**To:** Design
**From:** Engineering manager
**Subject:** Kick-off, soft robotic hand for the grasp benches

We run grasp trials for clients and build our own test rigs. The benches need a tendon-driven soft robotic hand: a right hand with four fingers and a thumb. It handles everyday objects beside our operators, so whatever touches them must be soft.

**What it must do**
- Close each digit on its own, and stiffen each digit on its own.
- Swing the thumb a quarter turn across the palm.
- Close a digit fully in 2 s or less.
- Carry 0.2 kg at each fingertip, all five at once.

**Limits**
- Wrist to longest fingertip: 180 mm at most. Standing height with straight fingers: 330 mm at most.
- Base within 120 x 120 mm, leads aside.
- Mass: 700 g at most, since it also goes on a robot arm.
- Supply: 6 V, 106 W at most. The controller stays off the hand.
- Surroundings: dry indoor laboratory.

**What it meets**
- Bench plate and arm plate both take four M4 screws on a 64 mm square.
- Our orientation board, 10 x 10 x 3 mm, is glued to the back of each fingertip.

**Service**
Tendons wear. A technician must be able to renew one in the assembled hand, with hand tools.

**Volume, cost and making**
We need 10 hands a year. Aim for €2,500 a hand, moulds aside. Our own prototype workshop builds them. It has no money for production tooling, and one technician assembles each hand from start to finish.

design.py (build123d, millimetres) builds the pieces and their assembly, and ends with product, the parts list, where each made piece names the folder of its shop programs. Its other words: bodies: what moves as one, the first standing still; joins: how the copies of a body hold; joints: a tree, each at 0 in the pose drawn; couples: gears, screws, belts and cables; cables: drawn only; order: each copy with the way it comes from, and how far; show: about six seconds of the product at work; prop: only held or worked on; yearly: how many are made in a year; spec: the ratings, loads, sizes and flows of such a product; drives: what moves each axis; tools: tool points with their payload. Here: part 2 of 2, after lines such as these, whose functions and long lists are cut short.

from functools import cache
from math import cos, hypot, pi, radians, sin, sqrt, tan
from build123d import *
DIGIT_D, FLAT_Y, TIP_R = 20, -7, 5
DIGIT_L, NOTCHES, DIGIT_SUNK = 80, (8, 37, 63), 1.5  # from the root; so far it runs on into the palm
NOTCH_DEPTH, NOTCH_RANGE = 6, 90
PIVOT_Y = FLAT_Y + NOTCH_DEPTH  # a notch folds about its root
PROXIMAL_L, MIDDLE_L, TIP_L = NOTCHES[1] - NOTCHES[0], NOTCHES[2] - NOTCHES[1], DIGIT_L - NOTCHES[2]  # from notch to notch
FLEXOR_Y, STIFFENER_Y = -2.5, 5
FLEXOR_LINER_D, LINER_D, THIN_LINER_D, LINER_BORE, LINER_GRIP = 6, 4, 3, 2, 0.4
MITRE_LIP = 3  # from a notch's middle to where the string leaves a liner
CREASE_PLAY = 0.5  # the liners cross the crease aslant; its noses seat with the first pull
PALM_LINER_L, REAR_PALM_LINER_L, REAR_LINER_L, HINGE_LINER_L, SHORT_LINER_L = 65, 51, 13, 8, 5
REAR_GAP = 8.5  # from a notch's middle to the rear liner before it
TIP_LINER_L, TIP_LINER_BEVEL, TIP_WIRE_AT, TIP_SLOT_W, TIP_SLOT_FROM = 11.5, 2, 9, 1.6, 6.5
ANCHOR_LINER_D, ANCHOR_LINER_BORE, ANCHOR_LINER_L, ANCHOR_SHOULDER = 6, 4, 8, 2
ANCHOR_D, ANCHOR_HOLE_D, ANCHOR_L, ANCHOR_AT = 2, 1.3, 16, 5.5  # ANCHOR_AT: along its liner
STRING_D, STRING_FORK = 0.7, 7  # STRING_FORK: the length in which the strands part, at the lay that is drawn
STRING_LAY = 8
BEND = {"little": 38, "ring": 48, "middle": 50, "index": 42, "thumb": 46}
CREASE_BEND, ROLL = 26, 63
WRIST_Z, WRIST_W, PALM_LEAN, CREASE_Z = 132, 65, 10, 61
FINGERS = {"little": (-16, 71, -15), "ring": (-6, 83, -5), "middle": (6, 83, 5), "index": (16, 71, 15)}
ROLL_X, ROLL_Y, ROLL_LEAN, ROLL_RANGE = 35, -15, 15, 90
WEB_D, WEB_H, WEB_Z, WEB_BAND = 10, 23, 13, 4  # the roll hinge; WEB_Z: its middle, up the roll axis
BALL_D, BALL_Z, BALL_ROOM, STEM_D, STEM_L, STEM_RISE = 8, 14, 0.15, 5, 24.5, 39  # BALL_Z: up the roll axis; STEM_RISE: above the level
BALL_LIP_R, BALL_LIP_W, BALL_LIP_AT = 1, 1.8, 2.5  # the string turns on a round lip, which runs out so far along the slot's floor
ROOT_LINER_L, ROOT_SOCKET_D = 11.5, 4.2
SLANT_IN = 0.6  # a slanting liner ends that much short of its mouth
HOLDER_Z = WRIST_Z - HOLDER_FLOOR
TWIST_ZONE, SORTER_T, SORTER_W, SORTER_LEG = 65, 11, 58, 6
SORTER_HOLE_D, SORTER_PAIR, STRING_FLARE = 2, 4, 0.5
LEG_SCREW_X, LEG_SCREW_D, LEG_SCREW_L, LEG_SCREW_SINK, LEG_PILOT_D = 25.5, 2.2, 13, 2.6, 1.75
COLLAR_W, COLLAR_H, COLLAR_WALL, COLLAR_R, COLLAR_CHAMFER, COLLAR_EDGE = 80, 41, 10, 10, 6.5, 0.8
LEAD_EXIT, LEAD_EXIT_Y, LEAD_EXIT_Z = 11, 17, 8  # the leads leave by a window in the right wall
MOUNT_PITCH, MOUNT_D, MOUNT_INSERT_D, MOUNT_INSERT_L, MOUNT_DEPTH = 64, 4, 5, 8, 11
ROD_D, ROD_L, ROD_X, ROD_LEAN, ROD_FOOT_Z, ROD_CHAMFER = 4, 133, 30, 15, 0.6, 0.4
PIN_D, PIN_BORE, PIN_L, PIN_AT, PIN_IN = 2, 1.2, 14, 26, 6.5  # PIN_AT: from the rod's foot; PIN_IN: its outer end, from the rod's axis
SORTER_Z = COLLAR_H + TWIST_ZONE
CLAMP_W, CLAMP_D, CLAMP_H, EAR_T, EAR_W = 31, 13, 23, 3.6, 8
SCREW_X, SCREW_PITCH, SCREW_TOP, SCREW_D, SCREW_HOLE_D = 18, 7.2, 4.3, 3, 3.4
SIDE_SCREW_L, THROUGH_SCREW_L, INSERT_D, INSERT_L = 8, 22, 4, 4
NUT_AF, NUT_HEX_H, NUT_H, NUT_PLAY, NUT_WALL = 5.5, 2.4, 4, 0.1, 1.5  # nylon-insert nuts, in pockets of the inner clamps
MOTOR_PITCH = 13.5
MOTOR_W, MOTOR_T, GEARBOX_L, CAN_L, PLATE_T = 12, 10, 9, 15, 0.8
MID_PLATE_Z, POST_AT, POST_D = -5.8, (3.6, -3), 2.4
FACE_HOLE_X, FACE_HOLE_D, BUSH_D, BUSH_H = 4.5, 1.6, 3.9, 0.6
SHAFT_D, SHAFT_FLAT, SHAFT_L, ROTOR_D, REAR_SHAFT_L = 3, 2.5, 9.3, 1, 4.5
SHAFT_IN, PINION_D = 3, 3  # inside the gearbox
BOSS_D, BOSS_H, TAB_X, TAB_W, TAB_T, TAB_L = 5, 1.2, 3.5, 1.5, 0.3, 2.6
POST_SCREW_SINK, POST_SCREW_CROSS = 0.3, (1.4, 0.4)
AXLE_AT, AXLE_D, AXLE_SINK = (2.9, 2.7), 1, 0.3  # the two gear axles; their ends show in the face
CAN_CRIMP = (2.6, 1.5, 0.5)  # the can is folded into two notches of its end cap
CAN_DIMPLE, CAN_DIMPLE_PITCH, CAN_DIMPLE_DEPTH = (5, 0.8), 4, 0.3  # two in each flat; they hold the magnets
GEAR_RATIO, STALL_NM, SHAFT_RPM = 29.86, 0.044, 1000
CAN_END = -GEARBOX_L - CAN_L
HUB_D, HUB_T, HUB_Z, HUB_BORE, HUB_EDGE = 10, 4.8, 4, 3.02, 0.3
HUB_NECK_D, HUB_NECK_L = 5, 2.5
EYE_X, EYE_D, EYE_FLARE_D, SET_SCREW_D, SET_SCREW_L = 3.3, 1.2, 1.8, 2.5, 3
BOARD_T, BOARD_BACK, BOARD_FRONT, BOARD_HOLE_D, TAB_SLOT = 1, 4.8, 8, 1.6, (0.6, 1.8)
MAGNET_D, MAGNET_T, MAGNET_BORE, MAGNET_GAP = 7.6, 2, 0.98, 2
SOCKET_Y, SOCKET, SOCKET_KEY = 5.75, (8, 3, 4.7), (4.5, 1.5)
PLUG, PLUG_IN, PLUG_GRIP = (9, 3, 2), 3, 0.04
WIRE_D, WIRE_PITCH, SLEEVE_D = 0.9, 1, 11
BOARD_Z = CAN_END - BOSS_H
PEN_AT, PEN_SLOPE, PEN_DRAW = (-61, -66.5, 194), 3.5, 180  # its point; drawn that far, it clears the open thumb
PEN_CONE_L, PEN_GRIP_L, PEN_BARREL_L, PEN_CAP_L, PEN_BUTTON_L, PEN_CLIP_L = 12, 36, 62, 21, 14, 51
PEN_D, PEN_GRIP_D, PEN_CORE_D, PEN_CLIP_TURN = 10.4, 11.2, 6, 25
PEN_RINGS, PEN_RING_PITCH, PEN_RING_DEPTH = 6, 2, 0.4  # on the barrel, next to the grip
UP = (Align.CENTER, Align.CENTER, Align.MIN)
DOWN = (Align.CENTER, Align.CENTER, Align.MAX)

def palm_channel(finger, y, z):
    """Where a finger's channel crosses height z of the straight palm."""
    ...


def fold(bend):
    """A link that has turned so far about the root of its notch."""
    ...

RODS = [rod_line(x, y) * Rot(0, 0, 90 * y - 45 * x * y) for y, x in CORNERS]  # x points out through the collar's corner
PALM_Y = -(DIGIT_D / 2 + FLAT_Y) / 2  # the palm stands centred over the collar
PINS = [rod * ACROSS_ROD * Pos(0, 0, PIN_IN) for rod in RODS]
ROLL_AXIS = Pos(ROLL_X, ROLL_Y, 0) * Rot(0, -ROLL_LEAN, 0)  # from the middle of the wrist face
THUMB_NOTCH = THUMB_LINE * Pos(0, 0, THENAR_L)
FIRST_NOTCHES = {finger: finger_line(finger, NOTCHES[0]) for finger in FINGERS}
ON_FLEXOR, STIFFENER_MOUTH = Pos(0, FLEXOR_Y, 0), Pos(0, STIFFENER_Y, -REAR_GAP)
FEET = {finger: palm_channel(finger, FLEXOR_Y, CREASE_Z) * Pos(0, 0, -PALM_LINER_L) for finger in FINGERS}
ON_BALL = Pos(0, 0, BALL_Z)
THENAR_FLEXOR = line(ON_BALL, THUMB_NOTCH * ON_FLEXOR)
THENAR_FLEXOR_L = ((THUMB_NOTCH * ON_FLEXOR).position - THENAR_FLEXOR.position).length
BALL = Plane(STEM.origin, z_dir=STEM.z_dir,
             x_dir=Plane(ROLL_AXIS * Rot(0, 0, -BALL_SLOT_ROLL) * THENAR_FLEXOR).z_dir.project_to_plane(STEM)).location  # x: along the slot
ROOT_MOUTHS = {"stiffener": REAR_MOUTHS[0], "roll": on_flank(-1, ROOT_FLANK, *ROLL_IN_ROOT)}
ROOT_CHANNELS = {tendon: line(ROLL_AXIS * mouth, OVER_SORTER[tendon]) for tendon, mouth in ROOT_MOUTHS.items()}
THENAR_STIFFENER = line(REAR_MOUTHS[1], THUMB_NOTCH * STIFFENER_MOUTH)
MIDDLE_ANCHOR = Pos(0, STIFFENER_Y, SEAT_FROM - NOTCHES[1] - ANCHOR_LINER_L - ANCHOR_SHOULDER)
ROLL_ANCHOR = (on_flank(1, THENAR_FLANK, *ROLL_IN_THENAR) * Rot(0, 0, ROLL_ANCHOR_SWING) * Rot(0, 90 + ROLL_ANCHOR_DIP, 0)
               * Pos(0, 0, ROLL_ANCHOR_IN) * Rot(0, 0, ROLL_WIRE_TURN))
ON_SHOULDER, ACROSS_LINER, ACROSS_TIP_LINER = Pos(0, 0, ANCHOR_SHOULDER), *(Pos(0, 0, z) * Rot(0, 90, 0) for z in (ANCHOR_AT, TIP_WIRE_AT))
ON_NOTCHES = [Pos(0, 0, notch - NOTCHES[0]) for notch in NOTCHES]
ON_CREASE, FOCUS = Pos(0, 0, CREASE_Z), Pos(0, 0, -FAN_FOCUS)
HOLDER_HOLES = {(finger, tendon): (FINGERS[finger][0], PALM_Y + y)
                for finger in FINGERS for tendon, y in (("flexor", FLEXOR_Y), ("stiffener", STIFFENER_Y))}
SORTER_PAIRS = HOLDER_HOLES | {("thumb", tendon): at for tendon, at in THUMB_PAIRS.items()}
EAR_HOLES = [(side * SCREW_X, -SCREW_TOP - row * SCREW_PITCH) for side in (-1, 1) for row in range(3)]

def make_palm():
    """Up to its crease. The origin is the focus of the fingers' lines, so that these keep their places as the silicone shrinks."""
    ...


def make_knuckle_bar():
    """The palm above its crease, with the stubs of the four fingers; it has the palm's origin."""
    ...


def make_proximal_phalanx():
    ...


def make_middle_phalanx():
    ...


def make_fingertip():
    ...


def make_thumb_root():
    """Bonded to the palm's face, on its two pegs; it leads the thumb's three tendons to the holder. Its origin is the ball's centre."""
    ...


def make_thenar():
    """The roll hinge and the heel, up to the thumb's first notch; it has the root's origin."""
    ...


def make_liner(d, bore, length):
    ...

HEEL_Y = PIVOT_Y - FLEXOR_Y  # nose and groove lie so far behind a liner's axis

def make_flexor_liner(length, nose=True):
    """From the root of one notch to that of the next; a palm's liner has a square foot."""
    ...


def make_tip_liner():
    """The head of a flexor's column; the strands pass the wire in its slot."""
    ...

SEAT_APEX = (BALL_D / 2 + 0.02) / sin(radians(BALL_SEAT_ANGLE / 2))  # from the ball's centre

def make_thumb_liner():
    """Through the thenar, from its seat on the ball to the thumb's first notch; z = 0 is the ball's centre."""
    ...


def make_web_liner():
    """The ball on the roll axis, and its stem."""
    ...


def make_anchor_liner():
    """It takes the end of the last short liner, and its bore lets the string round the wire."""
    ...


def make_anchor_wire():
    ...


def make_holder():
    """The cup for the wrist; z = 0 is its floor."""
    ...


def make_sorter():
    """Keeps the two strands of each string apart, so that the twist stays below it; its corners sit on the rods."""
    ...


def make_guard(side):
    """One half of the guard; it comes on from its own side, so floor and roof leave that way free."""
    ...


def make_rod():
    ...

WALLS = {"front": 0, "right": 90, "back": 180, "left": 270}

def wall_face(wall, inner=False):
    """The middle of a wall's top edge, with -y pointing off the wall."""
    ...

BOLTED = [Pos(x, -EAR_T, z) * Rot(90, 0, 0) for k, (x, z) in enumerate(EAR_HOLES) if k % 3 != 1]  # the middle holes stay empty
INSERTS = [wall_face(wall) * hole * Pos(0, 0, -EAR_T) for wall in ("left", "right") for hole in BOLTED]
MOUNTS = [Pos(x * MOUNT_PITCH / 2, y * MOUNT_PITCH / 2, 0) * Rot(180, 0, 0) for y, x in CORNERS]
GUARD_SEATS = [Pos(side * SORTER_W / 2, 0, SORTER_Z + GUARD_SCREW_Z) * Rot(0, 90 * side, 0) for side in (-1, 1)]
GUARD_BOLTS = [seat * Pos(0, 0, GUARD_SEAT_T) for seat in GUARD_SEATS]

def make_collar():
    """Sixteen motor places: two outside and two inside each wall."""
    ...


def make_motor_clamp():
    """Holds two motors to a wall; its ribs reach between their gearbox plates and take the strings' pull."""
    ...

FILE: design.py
def make_inner_clamp():
    """A motor clamp with thicker ears, whose closed pockets hold the four nuts by all their flats."""
    pocket = NUT_AF / 2 + NUT_PLAY
    with BuildPart() as clamp:
        add(make_motor_clamp())
        with BuildSketch(Plane.XZ):
            with Locations((0, -CLAMP_H / 2)):
                RectangleRounded(2 * (SCREW_X + pocket + NUT_WALL), CLAMP_H, NUT_WALL)
                Rectangle(CLAMP_W - 2, CLAMP_H, mode=Mode.SUBTRACT)
            with Locations(EAR_HOLES):
                Circle(SCREW_HOLE_D / 2, mode=Mode.SUBTRACT)
        extrude(amount=EAR_T + NUT_HEX_H)
        with BuildSketch(Plane.XZ.offset(EAR_T)):
            with Locations([(hole.position.X, hole.position.Z) for hole in BOLTED]):
                RegularPolygon(pocket, 6, major_radius=False, rotation=30)
        extrude(amount=NUT_HEX_H, mode=Mode.SUBTRACT)
    return clamp.part


def make_string_hub():
    """A disc with a neck on the output shaft, with an eye for each strand and a set screw on the shaft's flat."""
    with BuildPart() as hub:
        Cylinder(HUB_D / 2, HUB_T, align=UP)
        chamfer(hub.edges().filter_by(GeomType.CIRCLE), HUB_EDGE)
        Cylinder(HUB_NECK_D / 2, HUB_NECK_L, align=DOWN)
        with Locations((0, 0, HUB_T)):
            Hole(HUB_BORE / 2)
            with GridLocations(2 * EYE_X, 0, 2, 1):
                CounterSinkHole(EYE_D / 2, EYE_FLARE_D / 2, counter_sink_angle=90)
        with Locations((0, 0, -HUB_NECK_L)):
            Cone(HUB_BORE / 2 + HUB_EDGE, HUB_BORE / 2, HUB_EDGE, align=UP, mode=Mode.SUBTRACT)
        with Locations(Pos(0, 0, HUB_T / 2) * Rot(-90, 0, 0)):
            Cylinder(SET_SCREW_D / 2, HUB_D, align=UP, mode=Mode.SUBTRACT)
    return hub.part


def make_encoder_board():
    """A twin Hall latch reads the magnet; z = 0 lies against the motor, and the socket stands toward +y."""
    with BuildPart() as board:
        with BuildSketch():
            with Locations((0, (BOARD_FRONT - BOARD_BACK) / 2)):
                Rectangle(MOTOR_W, BOARD_FRONT + BOARD_BACK)
            Circle(BOARD_HOLE_D / 2, mode=Mode.SUBTRACT)
            with GridLocations(2 * TAB_X, 0, 2, 1):
                SlotOverall(TAB_SLOT[1], TAB_SLOT[0], rotation=90, mode=Mode.SUBTRACT)
        extrude(amount=BOARD_T)
    return board.part


# ---------------------------------------------------------------- bought
def make_gearbox():
    """Three brass plates on two posts, with the clusters of the four spur stages between them."""
    with BuildPart() as gearbox:
        with BuildSketch(*[Plane.XY.offset(z) for z in (-PLATE_T, MID_PLATE_Z, -GEARBOX_L)]):
            RectangleRounded(MOTOR_W, MOTOR_T, 0.6)
        extrude(amount=PLATE_T)
        Cylinder(BUSH_D / 2, BUSH_H, align=UP)
        with Locations(POST_AT, -Vector(POST_AT)):
            Cylinder(POST_D / 2, GEARBOX_L, align=DOWN)
            Cylinder(POST_D / 2 - 0.2, POST_SCREW_SINK, align=DOWN, mode=Mode.SUBTRACT)
            for turn in (45, -45):
                Box(*POST_SCREW_CROSS, PLATE_T + POST_SCREW_SINK, rotation=(0, 0, turn), align=DOWN, mode=Mode.SUBTRACT)
        with Locations(AXLE_AT, -Vector(AXLE_AT)):
            Cylinder(AXLE_D / 2, GEARBOX_L, align=DOWN)
            Cylinder(AXLE_D / 2, AXLE_SINK, align=DOWN, mode=Mode.SUBTRACT)
            with Locations((0, 0, -3.2), (0, 0, -6.4)):
                Cylinder(2, 0.9, align=DOWN)
        Hole(SHAFT_D / 2 + 0.02, SHAFT_IN)
        Hole(ROTOR_D / 2 + 0.02)
        with GridLocations(2 * FACE_HOLE_X, 0, 2, 1):
            Hole(FACE_HOLE_D / 2, PLATE_T)
    return gearbox.part


def make_motor():
    with BuildPart() as motor:
        with BuildSketch(Plane.XY.offset(-GEARBOX_L)):
            Circle(MOTOR_W / 2)
            Rectangle(MOTOR_W, MOTOR_T, mode=Mode.INTERSECT)
        extrude(amount=-CAN_L)
        for side in (-1, 1):
            with BuildSketch(Plane((0, side * MOTOR_T / 2, CAN_END + CAN_L / 2), x_dir=(1, 0, 0), z_dir=(0, side, 0))):
                with GridLocations(CAN_DIMPLE_PITCH, 0, 2, 1):
                    SlotOverall(*CAN_DIMPLE, rotation=90)
            extrude(amount=-CAN_DIMPLE_DEPTH, mode=Mode.SUBTRACT)
        with Locations((0, 0, CAN_END)):
            Cylinder(BOSS_D / 2, BOSS_H, align=DOWN)
            with GridLocations(2 * TAB_X, 0, 2, 1):
                Box(TAB_T, TAB_W, TAB_L, align=DOWN)
            with GridLocations(MOTOR_W, 0, 2, 1):
                Box(*CAN_CRIMP, align=UP, mode=Mode.SUBTRACT)
        Hole(ROTOR_D / 2 + 0.02)
    return motor.part


def make_output_shaft():
    with BuildPart() as shaft:
        with Locations((0, 0, SHAFT_L)):
            Cylinder(SHAFT_D / 2, SHAFT_L + SHAFT_IN, align=DOWN)
        chamfer(shaft.edges().sort_by(Axis.Z)[-1], 0.2)
        with Locations((0, SHAFT_FLAT - SHAFT_D / 2, 2 * BUSH_H)):
            Box(SHAFT_D, SHAFT_D, SHAFT_L, align=(Align.CENTER, Align.MIN, Align.MIN), mode=Mode.SUBTRACT)
    return shaft.part


def make_rotor_shaft():
    with BuildPart() as rotor:
        with Locations((0, 0, BOARD_Z - REAR_SHAFT_L)):
            Cylinder(ROTOR_D / 2, REAR_SHAFT_L - BOARD_Z - SHAFT_IN - 0.1, align=UP)
        with Locations((0, 0, PLATE_T - GEARBOX_L + 0.2)):
            Cylinder(PINION_D / 2, 1.6, align=UP)
    return rotor.part


def make_magnet_disc():
    with BuildPart() as disc:
        Cylinder(MAGNET_D / 2, MAGNET_T, align=DOWN)
        Hole(MAGNET_BORE / 2)
    return disc.part


def make_socket():
    with BuildPart() as socket:
        Box(*SOCKET, align=DOWN)
        with Locations((0, -(SOCKET[1] + SOCKET_KEY[1]) / 2)):
            Box(*SOCKET_KEY, SOCKET[2], align=DOWN)
        with Locations((0, 0, -SOCKET[2])):
            Box(SOCKET[0] - 1, SOCKET[1] - 1, PLUG_IN, align=UP, mode=Mode.SUBTRACT)
    return socket.part


def make_plug():
    with BuildPart() as plug:
        Box(*PLUG, align=DOWN)
        Box(SOCKET[0] - 1, SOCKET[1] - 1 + PLUG_GRIP, PLUG_IN, align=UP)
    return plug.part


def make_pan_screw(d, length, head_d, head_h):
    with BuildPart() as screw:
        Cylinder(head_d / 2, head_h, align=UP)
        fillet(screw.edges().sort_by(Axis.Z)[-1], 0.55 * head_h)
        Cylinder(d / 2, length, align=DOWN)
        chamfer(screw.edges().sort_by(Axis.Z)[0], 0.12 * d)
        with BuildSketch(Plane.XY.offset(head_h)):
            Rectangle(d, d / 4)
            Rectangle(d / 4, d)
        extrude(amount=-head_h / 2, mode=Mode.SUBTRACT)
    return screw.part


def make_nut():
    with BuildPart() as nut:
        with BuildSketch():
            RegularPolygon(NUT_AF / 2, 6, major_radius=False)
        extrude(amount=NUT_HEX_H)
        Cylinder(NUT_AF / 2 - 0.15, NUT_H, align=UP)
        fillet(nut.edges().sort_by(Axis.Z)[-1], 0.4)
        Hole(SCREW_D / 2)
    return nut.part


def make_insert(d, outside, length):
    with BuildPart() as insert:
        Cylinder(outside / 2, length, align=DOWN)
        Hole(d / 2)
    return insert.part


def make_spring_pin():
    with BuildPart() as pin:
        Cylinder(PIN_D / 2, PIN_L, align=DOWN)
        chamfer(pin.edges().filter_by(GeomType.CIRCLE), 0.2)
        Hole(PIN_BORE / 2)
    return pin.part


def make_set_screw():
    with BuildPart() as screw:
        Cylinder(SET_SCREW_D / 2, SET_SCREW_L, align=DOWN)
        chamfer(screw.edges().sort_by(Axis.Z)[0], 0.25)
        with BuildSketch():
            RegularPolygon(0.65, 6, major_radius=False)
        extrude(amount=-1.2, mode=Mode.SUBTRACT)
    return screw.part


PEN_CAP_Z = PEN_CONE_L + PEN_GRIP_L + PEN_BARREL_L


def make_pen_cone():
    with BuildPart() as cone:
        Cone(1.6, PEN_D / 2 - 0.4, PEN_CONE_L, align=UP)
    return cone.part


def make_pen_sleeve(d, length):
    with BuildPart() as sleeve:
        Cylinder(d / 2, length, align=UP)
        Hole(PEN_CORE_D / 2)
    return sleeve.part


def make_pen_barrel():
    with BuildPart() as barrel:
        add(make_pen_sleeve(PEN_D, PEN_BARREL_L))
        with Locations([(0, 0, PEN_RING_PITCH * (k + 1)) for k in range(PEN_RINGS)]):
            Torus(PEN_D / 2, PEN_RING_DEPTH, mode=Mode.SUBTRACT)
    return barrel.part


def make_pen_cap():
    """Cap with its clip and button, and the refill that shows through the barrel."""
    with BuildPart() as cap:
        Cylinder(PEN_GRIP_D / 2, PEN_CAP_L, align=UP)
        Cylinder(PEN_CORE_D / 2, PEN_GRIP_L + PEN_BARREL_L, align=DOWN)
        with Locations((0, 0, PEN_CAP_L)):
            Cone(3.8, 3.2, PEN_BUTTON_L, align=UP)
        with BuildSketch(Plane.XZ.offset(PEN_GRIP_D / 2 + 0.8)):
            with Locations((0, PEN_CAP_L - PEN_CLIP_L / 2)):
                SlotOverall(PEN_CLIP_L, 5, rotation=90)
        extrude(amount=1.6)
        with Locations((0, -PEN_GRIP_D / 2, PEN_CAP_L / 2)):
            Box(3, 2, PEN_CAP_L - 6)
    return cap.part


# ---------------------------------------------------------------- where the pieces stand
WRIST = Pos(0, 0, WRIST_Z)
PALM = WRIST * Pos(0, PALM_Y, 0)
CREASE = PALM * ON_CREASE
KNUCKLES = CREASE * fold(CREASE_BEND)
UPPER_PALM = KNUCKLES * ON_CREASE.inverse()
THENAR = WRIST * ROLL_AXIS * Rot(0, 0, -ROLL)
PEN = Pos(PEN_AT) * Rot(0, 90 + PEN_SLOPE, 0) * Rot(0, 0, -PEN_CLIP_TURN)


def digit_places(digit):
    """The three phalanges of a digit, each from the notch before it."""
    place, phalanges = THENAR * THUMB_NOTCH if digit == "thumb" else UPPER_PALM * FIRST_NOTCHES[digit], []
    for length in (PROXIMAL_L, MIDDLE_L, TIP_L):
        phalanges.append(place * fold(BEND[digit]))
        place = phalanges[-1] * Pos(0, 0, length)
    return phalanges


PHALANGES = {digit: digit_places(digit) for digit in BEND}

CLAMPS = [("front", False), ("back", False), ("left", False), ("right", False), ("front", True), ("back", True)]
# Each tendon's motor: its clamp, and the side of the clamp as seen from outside it
DRIVES = {
    ("little", "flexor"): (2, 1), ("little", "stiffener"): (2, -1),
    ("ring", "flexor"): (5, -1), ("ring", "stiffener"): (1, 1),
    ("middle", "flexor"): (5, 1), ("middle", "stiffener"): (1, -1),
    ("index", "flexor"): (3, -1), ("index", "stiffener"): (3, 1),
    ("thumb", "flexor"): (4, 1), ("thumb", "stiffener"): (4, -1), ("thumb", "roll"): (0, 1),
}
MOTORS = {tendon: wall_face(*CLAMPS[clamp]) * Pos(side * MOTOR_PITCH / 2, -MOTOR_T / 2, 0) for tendon, (clamp, side) in DRIVES.items()}
ON_SOCKET = Pos(0, -SOCKET_Y, BOARD_Z - BOARD_T)
ON_SET_SCREW = Pos(0, SHAFT_FLAT - SHAFT_D / 2 + SET_SCREW_L, HUB_Z + HUB_T / 2) * Rot(-90, 0, 0)

# The flexors' liners, from root to root, and the plain ones with diameter, bore and length
STUB_L = {finger: (root - CREASE_Z) / cos(radians(fan)) + NOTCHES[0] for finger, (_, root, fan) in FINGERS.items()}  # from the crease to the first notch
COLUMN = {"Palm liner": PALM_LINER_L, "Short stub liner": round(STUB_L["index"] - CREASE_PLAY, 1), "Long stub liner": round(STUB_L["middle"] - CREASE_PLAY, 1),
          "Proximal liner": PROXIMAL_L, "Middle liner": MIDDLE_L}
TUBES = {"Rear palm liner": (LINER_D, LINER_BORE, REAR_PALM_LINER_L), "Rear liner": (LINER_D, LINER_BORE, REAR_LINER_L),
         "Hinge liner": (LINER_D, LINER_BORE, HINGE_LINER_L), "Short liner": (LINER_D, LINER_BORE, SHORT_LINER_L),
         "Thenar liner": (THIN_LINER_D, LINER_BORE, 12), "Root liner": (LINER_D, LINER_BORE, ROOT_LINER_L),
         "Anchor liner": (ANCHOR_LINER_D, ANCHOR_LINER_BORE, ANCHOR_LINER_L)}
LINER_L = COLUMN | {piece: tube[2] for piece, tube in TUBES.items()} | {"Tip liner": TIP_LINER_L, "Thumb liner": THENAR_FLEXOR_L, "Web liner": STEM_L}


def liner_to(piece, end, host, body):
    return piece, end * Pos(0, 0, -LINER_L[piece]), host, body


def hinge_liner(notch, host, body):
    return "Hinge liner", notch * Pos(0, STIFFENER_Y, -HINGE_LINER_L / 2), host, body


def anchor_liners(anchor, host, body):
    return [("Short liner", anchor, host, body), ("Anchor liner", anchor * ON_SHOULDER, host, body)]


def thumb_base_liners(tendon):
    in_root, in_thenar = ("Thumb root-1", "base"), ("Thenar-1", "thenar")
    if tendon == "flexor":
        return [("Web liner", WRIST * BALL, *in_root), ("Thumb liner", THENAR * THENAR_FLEXOR, *in_thenar)]
    way = [liner_to("Root liner", WRIST * ROOT_CHANNELS[tendon] * Rot(180, 0, 0) * Pos(0, 0, -SLANT_IN), *in_root)]
    if tendon == "roll":
        return way + anchor_liners(THENAR * ROLL_ANCHOR, *in_thenar)
    return way + [("Thenar liner", THENAR * THENAR_STIFFENER * Pos(0, 0, SLANT_IN), *in_thenar)]


def palm_liners(finger, tendon):
    notch, tall = UPPER_PALM * FIRST_NOTCHES[finger], finger in ("ring", "middle")
    in_palm, in_bar = ("Palm-1", "base"), ("Knuckle bar-1", "knuckles")
    if tendon == "flexor":
        return [("Palm liner", PALM * FEET[finger], *in_palm), liner_to("Long stub liner" if tall else "Short stub liner", notch * ON_FLEXOR, *in_bar)]
    way = [liner_to("Rear palm liner", PALM * palm_channel(finger, STIFFENER_Y, CREASE_Z - REAR_GAP - SLANT_IN), *in_palm),
           hinge_liner(UPPER_PALM * palm_channel(finger, 0, CREASE_Z), *in_bar)]
    return way + [liner_to("Rear liner", notch * STIFFENER_MOUTH, *in_bar)] * tall


def tendon_liners(digit, tendon):
    """The liners on a tendon's way, from the wrist to its anchor: piece, place, the copy that it lies in, and that copy's body.
    A flexor crosses each notch in the open; a rear tendon has a liner behind each notch, so that it never bears on silicone."""
    way = thumb_base_liners(tendon) if digit == "thumb" else palm_liners(digit, tendon)
    if tendon == "roll":
        return way
    k, (proximal, middle, tip) = list(BEND).index(digit) + 1, PHALANGES[digit]
    in_proximal, in_middle = (f"Proximal phalanx-{k}", f"{digit} proximal"), (f"Middle phalanx-{k}", f"{digit} middle")
    if tendon == "flexor":
        return way + [("Proximal liner", proximal * ON_FLEXOR, *in_proximal), ("Middle liner", middle * ON_FLEXOR, *in_middle),
                      ("Tip liner", tip * ON_FLEXOR, f"Fingertip-{k}", f"{digit} tip")]
    return way + [hinge_liner(proximal, *in_proximal), liner_to("Rear liner", proximal * ON_NOTCHES[1] * STIFFENER_MOUTH, *in_proximal),
                  hinge_liner(middle, *in_middle), *anchor_liners(middle * MIDDLE_ANCHOR, *in_middle)]


WAYS = {tendon: tendon_liners(*tendon) for tendon in DRIVES}
LINERS = {piece: [liner[1:] for way in WAYS.values() for liner in way if liner[0] == piece] for piece in LINER_L}
# Each tendon's wire, across its last liner
WIRES = {tendon: (place * (ACROSS_TIP_LINER if piece == "Tip liner" else ACROSS_LINER), host, body)
         for tendon, (*_, (piece, place, host, body)) in WAYS.items()}

if __name__ == "__main__":
    inner_clamp, pin = make_inner_clamp(), make_spring_pin()
    proximal, middle, fingertip = make_proximal_phalanx(), make_middle_phalanx(), make_fingertip()
    rod, clamp, hub, board = make_rod(), make_motor_clamp(), make_string_hub(), make_encoder_board()
    gearbox, motor, output, rotor = make_gearbox(), make_motor(), make_output_shaft(), make_rotor_shaft()
    magnet, socket, plug, set_screw, nut = make_magnet_disc(), make_socket(), make_plug(), make_set_screw(), make_nut()
    through_screw, side_screw = (make_pan_screw(SCREW_D, length, 5.6, 2.4) for length in (THROUGH_SCREW_L, SIDE_SCREW_L))
    liner = {piece: make_liner(*tube) for piece, tube in TUBES.items()}
    liner |= {piece: make_flexor_liner(length, nose=piece != "Palm liner") for piece, length in COLUMN.items()}
    tip_liner, anchor_liner, anchor_wire = make_tip_liner(), make_anchor_liner(), make_anchor_wire()
    insert, mount_insert = make_insert(SCREW_D, INSERT_D, INSERT_L), make_insert(MOUNT_D, MOUNT_INSERT_D, MOUNT_INSERT_L)
    leg_screw = make_pan_screw(LEG_SCREW_D, LEG_SCREW_L, 4.2, 1.8)
    assembly = Compound(children=[
        Pos() * make_collar(),  # Collar-1
        *[place * insert for place in INSERTS + GUARD_SEATS],  # Insert
        *[place * mount_insert for place in MOUNTS],  # Mount insert
        *[place * rod for place in RODS],  # Rod
        *[place * pin for place in PINS],  # Rod pin
        Pos(0, 0, SORTER_Z) * make_sorter(),  # Sorter-1
        WRIST * make_holder(),  # Holder-1
        *[WRIST * Pos(side * LEG_SCREW_X, 0, -LEG_SCREW_SINK) * leg_screw for side in (-1, 1)],  # Sorter screw
        *[wall_face(*at) * clamp for at in CLAMPS[:4]],  # Motor clamp
        *[wall_face(*at) * inner_clamp for at in CLAMPS[4:]],  # Inner clamp
        *[wall_face(*at) * hole * through_screw for at in CLAMPS[:2] for hole in BOLTED],  # Through screw
        *[place * side_screw for place in [wall_face(*at) * hole for at in CLAMPS[2:4] for hole in BOLTED] + GUARD_BOLTS],  # Side screw
        *[wall_face(*at) * hole * Rot(0, 0, 30) * nut for at in CLAMPS[4:] for hole in BOLTED],  # Nut
        *[place * gearbox for place in MOTORS.values()],  # Gearbox
        *[place * motor for place in MOTORS.values()],  # Motor
        *[place * output for place in MOTORS.values()],  # Output shaft
        *[place * rotor for place in MOTORS.values()],  # Rotor shaft
        *[place * Pos(0, 0, HUB_Z) * hub for place in MOTORS.values()],  # String hub
        *[place * ON_SET_SCREW * set_screw for place in MOTORS.values()],  # Set screw
        *[place * Pos(0, 0, BOARD_Z) * Rot(180, 0, 0) * board for place in MOTORS.values()],  # Encoder board
        *[place * Pos(0, 0, BOARD_Z - BOARD_T - MAGNET_GAP) * magnet for place in MOTORS.values()],  # Magnet disc
        *[place * ON_SOCKET * socket for place in MOTORS.values()],  # Socket
        *[place * ON_SOCKET * Pos(0, 0, -SOCKET[2]) * plug for place in MOTORS.values()],  # Plug
        PALM * FOCUS * make_palm(),  # Palm-1
        UPPER_PALM * FOCUS * make_knuckle_bar(),  # Knuckle bar-1
        WRIST * ROLL_AXIS * ON_BALL * make_thumb_root(),  # Thumb root-1
        THENAR * ON_BALL * make_thenar(),  # Thenar-1
        *[PHALANGES[digit][0] * proximal for digit in BEND],  # Proximal phalanx
        *[PHALANGES[digit][1] * middle for digit in BEND],  # Middle phalanx
        *[PHALANGES[digit][2] * fingertip for digit in BEND],  # Fingertip
        *[place * liner["Palm liner"] for place, *_ in LINERS["Palm liner"]],  # Palm liner
        *[place * liner["Short stub liner"] for place, *_ in LINERS["Short stub liner"]],  # Short stub liner
        *[place * liner["Long stub liner"] for place, *_ in LINERS["Long stub liner"]],  # Long stub liner
        *[place * liner["Proximal liner"] for place, *_ in LINERS["Proximal liner"]],  # Proximal liner
        *[place * liner["Middle liner"] for place, *_ in LINERS["Middle liner"]],  # Middle liner
        *[place * tip_liner for place, *_ in LINERS["Tip liner"]],  # Tip liner
        WRIST * BALL * make_web_liner(),  # Web liner-1
        THENAR * THENAR_FLEXOR * make_thumb_liner(),  # Thumb liner-1
        *[place * liner["Rear palm liner"] for place, *_ in LINERS["Rear palm liner"]],  # Rear palm liner
        *[place * liner["Rear liner"] for place, *_ in LINERS["Rear liner"]],  # Rear liner
        *[place * liner["Hinge liner"] for place, *_ in LINERS["Hinge liner"]],  # Hinge liner
        *[place * liner["Short liner"] for place, *_ in LINERS["Short liner"]],  # Short liner
        *[place * liner["Thenar liner"] for place, *_ in LINERS["Thenar liner"]],  # Thenar liner
        *[place * liner["Root liner"] for place, *_ in LINERS["Root liner"]],  # Root liner
        *[place * anchor_liner for place, *_ in LINERS["Anchor liner"]],  # Anchor liner
        *[place * anchor_wire for place, *_ in WIRES.values()],  # Anchor wire
        Pos(0, 0, COLLAR_H) * make_guard(-1),  # Left guard-1
        Pos(0, 0, COLLAR_H) * make_guard(1),  # Right guard-1
        PEN * make_pen_cone(),  # Pen cone-1
        PEN * Pos(0, 0, PEN_CONE_L) * make_pen_sleeve(PEN_GRIP_D, PEN_GRIP_L),  # Pen grip-1
        PEN * Pos(0, 0, PEN_CONE_L + PEN_GRIP_L) * make_pen_barrel(),  # Pen barrel-1
        PEN * Pos(0, 0, PEN_CAP_Z) * make_pen_cap(),  # Pen cap-1
    ])


# ---------------------------------------------------------------- strings and leads
def at(place, x=0.0, y=0.0, z=0.0):
    return tuple(round(v, 3) for v in (place * Pos(x, y, z)).position)


def way_of(place, x=0.0, y=0.0, z=1.0):
    return tuple(round(v, 5) for v in ((place * Pos(x, y, z)).position - place.position).normalized())


CREASE_SHARE = CREASE_BEND / BEND["middle"]  # all four flexors cross the palm's crease; it is taken to follow the middle one


GRIP_DRAW = 4  # what crease play, column and string give at the flexor's limit
TAUT = 0.55  # a taut pair of strands lies so far off the middle of a liner's bore


def string_spots(piece):
    """Where a string runs in a liner, as y and z."""
    if piece in TUBES:
        return [(0, 0), (0, LINER_L[piece])]
    ends = {"Web liner": [(0, -STEM_L), (0, -BALL_LIP_R)], "Thumb liner": [(0, SEAT_APEX), (0, LINER_L[piece] - MITRE_LIP)],
            "Palm liner": [(0, 0), (-TAUT, LINER_L[piece] - MITRE_LIP)], "Tip liner": [(-TAUT, MITRE_LIP), (0, TIP_SLOT_FROM - 0.5)]}
    return ends.get(piece, [(-TAUT, MITRE_LIP), (-TAUT, LINER_L[piece] - MITRE_LIP)])


def strand(tendon, side):
    """One of a string's two strands, from its knot under the hub to the fold round the anchor wire."""
    motor, hub, half = MOTORS[tendon], " ".join(tendon) + " hub", side * STRING_D / 2
    pair = Pos(*SORTER_PAIRS[tendon], SORTER_Z)
    low, high = (motor * Pos(0, 0, SHAFT_L + 2)).position, pair.position - Vector(0, 0, 1)
    line = Plane(low, x_dir=Vector(0, 1, 0).cross(high - low), z_dir=high - low).location
    length = (high - low).length - 2 * STRING_FORK
    start = WALLS[CLAMPS[DRIVES[tendon][0]][0]] + 180 * CLAMPS[DRIVES[tendon][0]][1]
    steps = 4 * STRING_LAY - start % 360 // 90
    twist = [line * Pos(0, 0, STRING_FORK + length * k / steps) * Rot(0, 0, start + 90 * k) for k in range(steps + 1)]
    points = [[hub, at(motor, side * EYE_X, 0, z), [0, 0, 1]] for z in (HUB_Z, HUB_Z + HUB_T)]
    points += [["base", at(place, half), way_of(place, 0, half * radians(90), length / steps)] for place in twist]
    points += [["base", at(pair, side * SORTER_PAIR / 2, 0, z), [0, 0, 1]] for z in (0.5, SORTER_T - 0.5)]
    if tendon in HOLDER_HOLES:
        points.append(["base", at(Pos(*HOLDER_HOLES[tendon], HOLDER_Z), half, 0, 0.5), [0, 0, 1]])
    for piece, place, _, body in WAYS[tendon]:
        for y, z in string_spots(piece) * (piece != "Anchor liner"):
            across = min((place * Pos(0, y, z) * Rot(0, 0, turn) for turn in range(0, 360, 90)),
                         key=lambda turned: (Vector(at(turned, half)) - Vector(points[-1][1])).length)
            points.append([body, at(across, half), way_of(place)])
    # The two strands pass on either side of the wire, and meet over it
    wire, loop = WIRES[tendon][0], (ANCHOR_D + STRING_D) / 2
    points += [[body, at(wire, 0, side * loop), way_of(place)], [body, at(wire, -loop), way_of(place, 0, -side, 0)]]
    return {"d": STRING_D, "finish": "black rubber", "through": points}


def notch_draw(bend):
    """The flexor that a notch takes in as it closes from straight, about its liners' nose; the arm grows from 2 to 3.6 mm."""
    return 2 * (MITRE_LIP * (1 - cos(radians(bend / 2))) + (HEEL_Y + TAUT) * sin(radians(bend / 2)))


def draw(tendon, bend):
    """Millimetres that a drive has drawn in, with its notches at that bend. A flexor is tied just taut in the flat hand, and a
    rear tendon in the fist, so that its drive takes up the slack as the digit springs open."""
    digit, kind = tendon
    crease = CREASE_SHARE * (digit != "thumb")
    if kind == "flexor":
        return len(NOTCHES) * notch_draw(bend) + notch_draw(crease * bend) + GRIP_DRAW * bend / NOTCH_RANGE
    if kind == "stiffener":
        return (len(NOTCHES) - 1 + crease) * (STIFFENER_Y - PIVOT_Y) * radians(NOTCH_RANGE - bend)
    spans = [((Rot(0, 0, -roll) * ROLL_ANCHOR).position - ROOT_MOUTHS["roll"].position).length for roll in (0, bend)]
    return spans[0] - spans[1]


def twist_zone(tendon):
    return (Vector(*SORTER_PAIRS[tendon], SORTER_Z) - (MOTORS[tendon] * Pos(0, 0, HUB_Z + HUB_T)).position).length


def twist(tendon, drawn):
    """Degrees of the hub that draw so much string; the forks at hub and sorter lie at the angle of the lay."""
    zone, forks = twist_zone(tendon), EYE_X + SORTER_PAIR / 2
    return 360 * (sqrt((hypot(zone, forks) + drawn) ** 2 - zone**2) - forks) / (pi * STRING_D)


WIRE_COLOURS = ["#d02828", "#2450c8", "#e6c619", "#f2f2ee", "#1f9d6b", "#161616"]  # motor 1, 3.3 V, A, B, ground, motor 2
LEAD_R, LEAD_STEP, LEAD_TWIST, LEAD_Z = 1, 7, 90, 1.7  # LEAD_TWIST: degrees a step
BUNDLE_R, TIE_D = 3.7, 1.6
TIE_R = BUNDLE_R + LEAD_R + (WIRE_D + TIE_D) / 2
SLEEVE = Plane((110, 32, TIE_R + TIE_D / 2), x_dir=(0.8, -0.6, 0), z_dir=(0.6, 0.8, 0)).location
SLEEVE_L, TAPE_D, TAPE_L, TAPE = 22, 3.3, 16, "#e3d2ac plastic"  # masking tape, round the bundle and round single leads
EXIT = Plane((COLLAR_W / 2 - COLLAR_WALL, LEAD_EXIT_Y, LEAD_EXIT_Z), x_dir=(0, 1, 0), z_dir=(1, 0, 0)).location
# The ways of the leads on the bench. Eight gather inside the collar, each at its hour in the window; three stay outside
INSIDE_WAYS = {
    ("ring", "stiffener"): (0, [(-6, 44), (-4, 31), (3, 25), (14, 22)]),
    ("middle", "stiffener"): (7, [(6, 44), (7, 32), (14, 25)]),
    ("ring", "flexor"): (1, [(3, 17), (13, 20)]),
    ("middle", "flexor"): (None, [(15, 18)]),
    ("little", "stiffener"): (2, [(-43, 6), (-26, 6), (-5, 11), (13, 16)]),
    ("little", "flexor"): (3, [(-43, -6), (-26, -4), (-4, 6), (13, 13)]),
    ("thumb", "flexor"): (4, [(-5, -9), (2, 3), (14, 11)]),
    ("thumb", "stiffener"): (5, [(8, -9), (11, 3), (16, 12)]),
}
OUTSIDE_WAYS = {
    ("index", "flexor"): [(61, -4), (82, 5), (98, 17)],
    ("index", "stiffener"): [(61, 7), (82, 10), (96, 19)],
    ("thumb", "roll"): [(16, -45), (33, -42.5), (42, -33), (46, -20), (56, -12), (67, -7), (82, 0), (100, 15)],
}
TAPED = {("thumb", "roll"): 62, ("index", "stiffener"): 62}  # where each wrap begins, back from the sleeve


def lead_way(tendon):
    if tendon in OUTSIDE_WAYS:
        return [(x, y, LEAD_Z) for x, y in OUTSIDE_WAYS[tendon]]
    hour, bench = INSIDE_WAYS[tendon]
    spot = EXIT if hour is None else EXIT * Rot(0, 0, 45 * hour) * Pos(BUNDLE_R, 0, 0)
    rise = [(x, y, LEAD_Z + (hour or 0) % 3) for x, y in bench]
    return rise + [at(spot, z=z) for z in (-4, COLLAR_WALL / 2, COLLAR_WALL + 4)] + [at(Pos(0, -2, -2) * spot, z=COLLAR_WALL + 35)]


def tie(place):
    """A cable tie round the bundle, just before a place."""
    ring = [place * Rot(0, 0, 90 * k) for k in range(5)]
    return {"d": TIE_D, "finish": "white plastic", "through": [["base", at(turned, TIE_R, 0, -3), way_of(turned, 0, 1, 0)] for turned in ring]}


def lead_ends(tendon):
    """A lead's plug, and its line from there to its place in the sleeve."""
    number = [*INSIDE_WAYS, *OUTSIDE_WAYS].index(tendon)
    plug = MOTORS[tendon] * ON_SOCKET * Pos(0, 0, -SOCKET[2] - PLUG[2])
    spot = SLEEVE * Rot(0, 0, 45 * number if number < 8 else 120 * number) * Pos(BUNDLE_R if number < 8 else LEAD_Z, 0, 0)
    return plug, Spline(at(plug), *lead_way(tendon), at(spot), tangents=[(0, 0, -1), way_of(spot)], tangent_scalars=(1.2, 1))


def on_bench(frame):
    return Pos(0, 0, max(LEAD_Z - frame.position.Z, 0)) * frame


def tape(tendon):
    _, path = lead_ends(tendon)
    frames = [on_bench(path.location_at(1 - (TAPED[tendon] - along) / path.length)) for along in (0, TAPE_L)]
    return {"d": TAPE_D, "finish": TAPE, "through": [["base", at(frame), way_of(frame)] for frame in frames]}

def lead(tendon):
    """The six wires of a drive, side by side in the plug and twisted together from there."""
    plug, path = lead_ends(tendon)
    count = round(path.length / LEAD_STEP)
    frames = [on_bench(path.location_at(k / count, frame_method=FrameMethod.CORRECTED)) for k in range(1, count + 1)]
    wires = []
    for k, colour in enumerate(WIRE_COLOURS):
        laid = [frame * Rot(0, 0, 60 * k + LEAD_TWIST * step) for step, frame in enumerate(frames)]
        points = [["base", at(plug, (k - 2.5) * WIRE_PITCH), [0, 0, -1]]]
        points += [["base", at(place, LEAD_R), way_of(place, 0, LEAD_R * radians(LEAD_TWIST), LEAD_STEP)] for place in laid]
        points.append(["base", at(laid[-1], LEAD_R, 0, SLEEVE_L), way_of(SLEEVE)])
        wires.append({"d": WIRE_D, "finish": f"{colour} plastic", "through": points})
    return wires


# ---------------------------------------------------------------- the product
SILICONE = {"material": "silicone", "finish": "#ece1cb rubber"}  # Shore 20A
PRINTED = {"material": "ABS", "finish": "#232326 plastic"}
LINER_MATERIAL = {piece: "acetal (POM)" if piece in (*COLUMN, "Tip liner", "Thumb liner", "Web liner", "Root liner") else "PTFE" for piece in LINER_L}
GEARMOTOR = "micro DC motor 6 V 1.6 A with 30:1 spur gearbox and rear shaft, N20 frame"
PEN_UNIT = "gel pen"
SHAFT_SPEED = SHAFT_RPM * 6  # degrees a second
# A finger's pair draws 26 mm in its zone of 63 mm, and the thumb's 24 mm, before the lay reaches the 45 degrees at which it would coil.
# A fist, 68 degrees a notch and 35 at the crease, takes 11.5 mm and about 25 N. Three shut notches take 16.1 mm with the crease
# and about 30 N, and the full grip 20.1 mm: 22 turns, at a lay of 41 degrees. The thumb's full grip takes 18 mm, and its roll 15 mm.
# A twisted pair draws faster the more it is wound, so ratio, torque and speed are the stroke's mean
TWIST_RATIO = {tendon: round(twist(tendon, draw(tendon, NOTCH_RANGE)) / NOTCH_RANGE) for tendon in DRIVES if tendon[1] != "stiffener"}
TWIST_EFFICIENCY, DUTY = 0.5, 0.25  # twisted pair and liners; the part of its stall torque that the gearmotor gives for good
STIFFENER_SQUEEZE = 1.5  # what a rear tendon's anchor gives at its limit
STALL_PULL = 140  # newtons in a string that frame and clamps bear; the fixed limit of 1 A is to keep a stalled motor below that
# The most that the bridges let a string pull. 60 N presses a phalanx on with about 12 N
PULL_LIMIT = {"flexor": 60, "stiffener": 35, "roll": 35}


def copies(piece, *numbers):
    return [f"{piece}-{number}" for number in numbers]


def put(names, place=Pos(), way=(0, 0, 1), travel=30):
    return {"put": names, "from": way_of(place, *way), "travel": travel}


def link_copies(digit):
    return [f"{piece}-{list(BEND).index(digit) + 1}" for piece in ("Proximal phalanx", "Middle phalanx", "Fingertip")]


def notch_joint(name, on, moves, place, bend, piece):
    """Its range begins at the straight hinge, to which it springs back."""
    return {"name": name, "type": "hinge", "on": on, "moves": moves, "at": at(place, 0, PIVOT_Y),
            "axis": way_of(place, 1, 0, 0), "range": [-bend, NOTCH_RANGE - bend], "flexes": piece}


def rear_twist(digit, bend, squeeze=0):
    """Degrees of a rear tendon's hub, from this pose, that keep it just taut at that bend."""
    tendon = digit, "stiffener"
    return round(twist(tendon, draw(tendon, bend) + squeeze) - twist(tendon, draw(tendon, BEND[digit])))


def pose(bend, digits):
    """The digits at one bend, with their rear tendons following."""
    return {joint: value for digit in digits for joint, value in
            ((f"{digit} flexor", bend - BEND[digit]), (f"{digit} stiffener", rear_twist(digit, bend)))}


def lined(host):
    """The steps that push the liners and anchor wires into a link; a flexor's and a hinge's come from the side of the wrist."""
    inside = [(piece, k, place) for piece in LINERS for k, (place, copy, _) in enumerate(LINERS[piece], 1) if copy == host and piece != "Root liner"]
    steps = [put([f"{piece}-{k}"], place, (0, 0, -1 if piece in (*COLUMN, "Tip liner", "Hinge liner") else 1), LINER_L[piece] + 15) for piece, k, place in inside]
    return steps + [put([f"Anchor wire-{k}"], place, travel=22) for k, (place, copy, _) in enumerate(WIRES.values(), 1) if copy == host]


def casting(copy):
    return {"group": copy, "steps": [{"put": [copy]}, *lined(copy)]}


def digit_group(digit):
    return {"group": digit, "steps": [put([f"@{link}"], place) for link, place in zip(link_copies(digit), PHALANGES[digit])]}


def drive_group(tendon):
    k, place = list(DRIVES).index(tendon) + 1, MOTORS[tendon]
    return {"group": f"drive {k}", "steps": [
        {"put": [f"{piece}-{k}" for piece in ("Motor", "Gearbox", "Output shaft", "Rotor shaft")]},
        *[put([f"{piece}-{k}"], way=(0, 0, -1), travel=10) for piece in ("Encoder board", "Socket", "Magnet disc")],
        put([f"String hub-{k}"], travel=10), put([f"Set screw-{k}"], place, (0, 1, 0), 8)]}


def clamp_group(k):
    held = [number for number, (clamp, _) in enumerate(DRIVES.values(), 1) if clamp == k]
    return {"group": f"clamp {k + 1}", "steps": [
        {"put": [f"Inner clamp-{k - 3}" if CLAMPS[k][1] else f"Motor clamp-{k + 1}"]},
        *[put([f"@drive {number}"], wall_face(*CLAMPS[k]), (0, 1, 0), 20) for number in held]]}


LINED = list(dict.fromkeys(host for way in WAYS.values() for _, _, host, _ in way))
bodies = {"base": ["Collar-1"], "knuckles": ["Knuckle bar-1"], "thenar": ["Thenar-1"],
          "pen": ["Pen cone-1", "Pen grip-1", "Pen barrel-1", "Pen cap-1"]}
joins = [*[[rod, "Holder-1", "press"] for rod in copies("Rod", 1, 2, 3, 4)],
         *[[f"Rod pin-{k}", seat, "press"] for k in (1, 2, 3, 4) for seat in (f"Rod-{k}", "Collar-1")],
         *[[f"Insert-{k + 1}", "Collar-1", "press"] for k in range(len(INSERTS))],
         *[[insert, "Collar-1", "press"] for insert in copies("Mount insert", 1, 2, 3, 4)],
         *[[insert, "Sorter-1", "press"] for insert in copies("Insert", 9, 10)],
         ["Palm-1", "Holder-1", "press"], ["Thumb root-1", "Palm-1", "glue"],
         ["Knuckle bar-1", "Palm-1", "overmould"], ["Thenar-1", "Thumb root-1", "overmould"]]
joints = [notch_joint("palm crease", "base", "knuckles", CREASE, CREASE_BEND, "Knuckle bar-1"),
          {"name": "thumb roll", "type": "hinge", "on": "base", "moves": "thenar", "at": at(WRIST * ROLL_AXIS, z=WEB_Z),
           "axis": way_of(ROLL_AXIS, z=-1), "range": [-ROLL, ROLL_RANGE - ROLL], "flexes": "Thenar-1",
           "after": {"index flexor": -BEND["index"]}}]
couples = [{"follows": "palm crease", "drive": "middle flexor", "ratio": CREASE_SHARE, "cable": True}]
drives = []

for digit in BEND:
    on, last = ("thenar", "Thenar-1") if digit == "thumb" else ("knuckles", "Knuckle bar-1")
    for joint, link, copy, place in zip(("flexor", "second notch", "third notch"), ("proximal", "middle", "tip"), link_copies(digit), PHALANGES[digit]):
        bodies[f"{digit} {link}"] = [copy]
        joins.append([copy, last, "overmould"] if link == "middle" else [last, copy, "overmould"])  # the second pour, then the first
        joints.append(notch_joint(f"{digit} {joint}", on, f"{digit} {link}", place, BEND[digit], copy))
        if (digit, joint) == ("middle", "flexor"):  # it folds the palm too, so the thumb must be out of the way
            joints[-1]["after"] = {"thumb flexor": -BEND["thumb"], "thumb roll": -ROLL}
        if joint != "flexor":  # one tendon closes all three notches; they share its travel by their loads, here evenly
            couples.append({"follows": f"{digit} {joint}", "drive": f"{digit} flexor", "ratio": 1, "cable": True})
        on, last = f"{digit} {link}", copy

for piece in LINERS:
    for k, (_, host, body) in enumerate(LINERS[piece], 1):
        bodies[body].append(f"{piece}-{k}")
        joins.append([f"{piece}-{k}", host, "press"])

for k, (_, host, body) in enumerate(WIRES.values(), 1):
    bodies[body].append(f"Anchor wire-{k}")
    joins.append([f"Anchor wire-{k}", host, "press"])

for k, ((digit, tendon), place) in enumerate(MOTORS.items(), 1):
    name, motor = f"{digit} {tendon}", [f"Motor-{k}", f"Rotor shaft-{k}"]
    hub = name if tendon == "stiffener" else f"{name} twist"
    bodies[f"{name} hub"] = [f"Output shaft-{k}", f"String hub-{k}", f"Set screw-{k}"]
    bodies[f"{name} rotor"] = [f"Rotor shaft-{k}", f"Magnet disc-{k}"]
    joins += [[f"Magnet disc-{k}", f"Rotor shaft-{k}", "press"], [f"Encoder board-{k}", f"Motor-{k}", "solder"],
              [f"Socket-{k}", f"Encoder board-{k}", "solder"], [f"Plug-{k}", f"Socket-{k}", "press"]]
    shaft = {"type": "hinge", "on": "base", "at": at(place), "axis": [0, 0, 1]}
    joints += [{"name": hub, "moves": f"{name} hub", **shaft}, {"name": f"{name} rotor", "moves": f"{name} rotor", **shaft}]
    couples.append({"follows": f"{name} rotor", "drive": hub, "ratio": GEAR_RATIO, "between": [f"Rotor shaft-{k}", f"Output shaft-{k}"], "unit": True})
    ratio, gain = 1, 1
    if tendon == "stiffener":  # it squeezes the digit against the flexor, and bends no notch; only its hub moves
        joints[-2]["range"] = [rear_twist(digit, NOTCH_RANGE), rear_twist(digit, 0, STIFFENER_SQUEEZE)]
    else:
        ratio = TWIST_RATIO[digit, tendon]
        gain = ratio * TWIST_EFFICIENCY
        couples.append({"follows": hub, "drive": name, "ratio": ratio, "cable": True})
        joints[-2]["range"] = [ratio * end for joint in joints if joint["name"] == name for end in joint["range"]]
    drives.append({"joint": name, "by": motor, "rated": round(DUTY * STALL_NM * gain, 3), "peak": round(STALL_NM * gain, 3), "speed": round(SHAFT_SPEED / ratio)})

joints.append({"name": "pen", "type": "slide", "on": "base", "moves": "pen", "at": at(PEN), "axis": way_of(PEN), "range": [0, PEN_DRAW], "loose": True})

OPEN, FIST = pose(0, BEND) | {"thumb roll": -ROLL}, pose(68, FINGERS)

product = {
    "name": "Soft five-digit hand with twisted string drives",
    "yearly": 10,
    "pieces": {
        "Collar": {"folder": "collar", **PRINTED},
        "Rod": {"folder": "rod", "material": "stainless steel 303", "finish": "stainless steel"},
        "Sorter": {"folder": "sorter", **PRINTED},
        "Holder": {"folder": "holder", **PRINTED},
        "Motor clamp": {"folder": "motor_clamp", **PRINTED},
        "Inner clamp": {"folder": "inner_clamp", **PRINTED},
        "Left guard": {"folder": "left_guard", **PRINTED},
        "Right guard": {"folder": "right_guard", **PRINTED},
        "String hub": {"folder": "string_hub", "material": "aluminium 7075-T6", "finish": "#1e1e20 anodised"},
        "Encoder board": {"folder": "encoder_board", "material": "FR4", "finish": "black plastic"},
        **{piece: {"folder": piece.lower().replace(" ", "_"), **SILICONE} for piece in (
            "Palm", "Knuckle bar", "Thumb root", "Thenar", "Proximal phalanx", "Middle phalanx", "Fingertip")},
        **{piece: {"folder": piece.lower().replace(" ", "_"), "material": LINER_MATERIAL[piece], "finish": "white plastic"} for piece in LINER_L},
        "Anchor wire": {"folder": "anchor_wire", "material": "stainless spring steel 301", "finish": "stainless steel"},
        "Motor": {"bought": GEARMOTOR, "material": "steel DC01", "finish": "zinc steel", "grams": 5.6},
        "Gearbox": {"bought": GEARMOTOR, "material": "brass C260", "finish": "brass", "grams": 3},
        "Output shaft": {"bought": GEARMOTOR, "material": "stainless steel 420", "finish": "stainless steel", "grams": 0.7},
        "Rotor shaft": {"bought": GEARMOTOR, "material": "stainless steel 420", "finish": "stainless steel", "grams": 0.2},
        # The disc is ferrite bound in nylon
        "Magnet disc": {"bought": "six-pole encoder magnet disc 7.6 x 2, push fit on a 1 mm shaft", "material": "PA6", "finish": "#3a3a3c plastic", "grams": 0.3},
        "Socket": {"bought": "Molex Pico-Clasp socket 501331-0607, six ways", "material": "PA6", "finish": "#efe9dc plastic", "grams": 0.15},
        "Plug": {"bought": "Molex Pico-Clasp plug 501330-0600 with crimped leads", "material": "PA6", "finish": "white plastic", "grams": 0.15},
        "Through screw": {"bought": f"ISO7045 M3x{THROUGH_SCREW_L}"},
        "Side screw": {"bought": f"ISO7045 M3x{SIDE_SCREW_L}"},  # with a nylon locking patch
        "Rod pin": {"bought": f"spring pin {PIN_D} x {PIN_L}, ISO 8752", "material": "spring steel", "finish": "blackened steel", "grams": 0.2},
        "Nut": {"bought": "ISO10511 M3"},
        "Insert": {"bought": f"INSERT M3x{INSERT_L}"},
        "Mount insert": {"bought": f"INSERT M{MOUNT_D}x{MOUNT_INSERT_L}"},
        "Set screw": {"bought": f"ISO4026 M{SET_SCREW_D}x{SET_SCREW_L}"},
        "Sorter screw": {"bought": f"TAPPING {LEG_SCREW_D}x{LEG_SCREW_L}"},
        "Pen cone": {"bought": PEN_UNIT, "material": "PC", "finish": "chrome", "grams": 0.5, "prop": True},
        "Pen grip": {"bought": PEN_UNIT, "material": "TPE", "finish": "black rubber", "grams": 2.5, "prop": True},
        "Pen barrel": {"bought": PEN_UNIT, "material": "PC", "finish": "clear", "grams": 3, "prop": True},
        "Pen cap": {"bought": PEN_UNIT, "material": "ABS", "finish": "black plastic", "grams": 4, "prop": True},
    },
    "bodies": bodies,
    "joins": joins,
    "joints": joints,
    "couples": couples,
    "drives": drives,
    "tools": [{"on": link_copies(digit)[2], "at": at(PHALANGES[digit][2], 0, FLAT_Y, TIP_L - TIP_R), "payload_kg": 0.2} for digit in BEND],
    # Rails, both from the bench controller, which is a cabinet of its own:
    #   6 V, 20 A fused, 17.6 A with all motors stalled; the stop button there cuts this rail.
    #   In a power cut a battery there bears the holding current, 4.4 A at most, for five minutes.
    #   3.3 V, 0.1 A for the encoders; it stays on, so that the counts are kept.
    # Each of the eleven motors has an H-bridge of 3 A there, reached by the red and black wires of its lead (AWG 28, 1.6 A at stall).
    # A pair pulls hardest while it is little twisted, so each bridge limits its current in step with the count, from 0.2 A
    # untwisted to 1 A at the stroke's end (0.7 A for rear and roll tendons): no string passes its PULL_LIMIT. After 2 s without a count
    # it falls back to the 0.4 A that the motor bears for good, which holds a grasp. It never turns a string back past its untwisted count.
    # A second limit of 1 A, fixed in each bridge, holds if the one by count fails.
    # Each encoder takes 3.3 V by blue and green, and sends A and B by yellow and white to a counter input.
    # The hand has no brake, fan or other sensor.
    "cables": [
        *[strand(tendon, side) for tendon in DRIVES for side in (-1, 1)],
        *[wire for tendon in DRIVES for wire in lead(tendon)],
        # The first tie can't pass the window, and the second binds the three outside leads, with slack, to the eight that it holds:
        # a pull on the harness ends at the collar's wall and reaches no socket
        tie(EXIT), tie(SLEEVE),
        *[tape(tendon) for tendon in TAPED],
        {"d": SLEEVE_D, "finish": TAPE, "through": [["base", at(SLEEVE, z=z), way_of(SLEEVE)] for z in (0, SLEEVE_L)]},
    ],
    # Hand and thumb leave their moulds whole and straight, and the soaped liners are pushed up their channels in a row, a flexor's with
    # their noses to the back. Then the thumb is glued on. The steps show this link by link, at the bend that is drawn
    # In the cured hand each string is folded over its anchor wire from outside, drawn down on a leader and knotted under its hub.
    "order": [
        *[drive_group(tendon) for tendon in DRIVES],
        *[clamp_group(k) for k in range(len(CLAMPS))],
        {"group": "wrist", "steps": [
            {"put": ["Sorter-1"]}, *[put([f"Insert-{k}"], seat, travel=10) for k, seat in enumerate(GUARD_SEATS, 9)],
            put(["Holder-1"]), put(copies("Sorter screw", 1, 2), travel=40)]},
        *[casting(copy) for copy in LINED],
        *[digit_group(digit) for digit in BEND],
        {"group": "thumb base", "steps": [{"put": ["@Thumb root-1"]}, put(["@Thenar-1"], THENAR * THENAR_FLEXOR), put(["@thumb"], PHALANGES["thumb"][0])]},
        {"group": "hand", "steps": [
            {"put": ["@Palm-1"]}, put(["@Knuckle bar-1"], KNUCKLES), put(["@thumb base"], way=(0, -1, 0)),
            *[put([f"@{finger}"], PHALANGES[finger][0] * fold(-BEND[finger] / 2), travel=50) for finger in FINGERS]]},
        {"put": ["Collar-1"]},
        *[put(copies("Insert", *range(4 * k + 1, 4 * k + 5)), INSERTS[4 * k], travel=10) for k in range(2)],
        put(copies("Mount insert", 1, 2, 3, 4), MOUNTS[0], travel=MOUNT_DEPTH),
        # The rods lean together, so the back pair is driven up last and locks the holder
        put(copies("Rod", 1, 2), RODS[0], (0, 0, -1), ROD_L + 5),
        put(["@wrist"], RODS[0], travel=40),
        put(copies("Rod", 3, 4), RODS[2], (0, 0, -1), ROD_L + 5),
        # The collar's four holes now guide a 2 mm drill through the rods, and the pins follow it from outside
        *[put([f"Rod pin-{k}"], place, travel=PIN_L + 2) for k, place in enumerate(PINS, 1)],
        *[put([f"@clamp {k}"], way=(0, 0, -1), travel=55) for k in (5, 6)],
        *[put([f"@clamp {k + 1}"], wall_face(*CLAMPS[k]), (0, -1, 0)) for k in range(4)],
        *[put(copies("Nut", *range(4 * k + 1, 4 * k + 5)), wall_face(*CLAMPS[k + 4]), (0, -1, 0), 14) for k in range(2)],
        *[put(copies(screw, *range(4 * k + 1, 4 * k + 5)), wall_face(*CLAMPS[first + k]), (0, -1, 0))
          for screw, first in (("Through screw", 0), ("Side screw", 2)) for k in range(2)],
        put(copies("Plug", *range(1, len(DRIVES) + 1)), way=(0, 0, -1), travel=PLUG_IN + 2),
        # The root's two liners are stood in the holder, and the soft root is eased over them as the hand is seated
        *[put([f"Root liner-{k}"], place, travel=ROOT_LINER_L) for k, (place, *_) in enumerate(LINERS["Root liner"], 1)],
        put(["@hand"], travel=40),
        # Once the strings are in, the guard's halves close round them from both sides
        *[put([guard], seat, travel=70) for guard, seat in zip(("Left guard-1", "Right guard-1"), GUARD_SEATS)],
        *[put([f"Side screw-{k}"], place) for k, place in enumerate(GUARD_BOLTS, 9)],
        put(bodies["pen"], PEN, travel=PEN_DRAW),
    ],
    "show": [
        {"move": {"pen": PEN_DRAW}, "seconds": 0.4},
        {"move": OPEN, "seconds": 1.1},
        {"move": FIST, "seconds": 1.2},
        {"move": {joint: OPEN[joint] for joint in FIST}, "seconds": 1.2},
        {"move": pose(50, ["thumb"]) | {"thumb roll": 10}, "seconds": 1.2},
        {"move": {joint: 0 for joint in OPEN}, "seconds": 1},
        {"move": {"pen": 0}, "seconds": 0.4},
    ],
    # The loads are five flexors stalled at once, and one motor's pull on its clamp
    "spec": {"grams": 660, "volts": 6, "watts": 106, "mates": [["Collar-1", f"holes {MOUNT_PITCH}"]], "loads": [
        {"on": "Holder-1", "newtons": len(BEND) * STALL_PULL, "way": [0, 0, -1], "at": at(WRIST)},
        {"on": "Gearbox-1", "newtons": STALL_PULL, "way": [0, 0, 1], "at": at(MOTORS["little", "flexor"])}]},
}
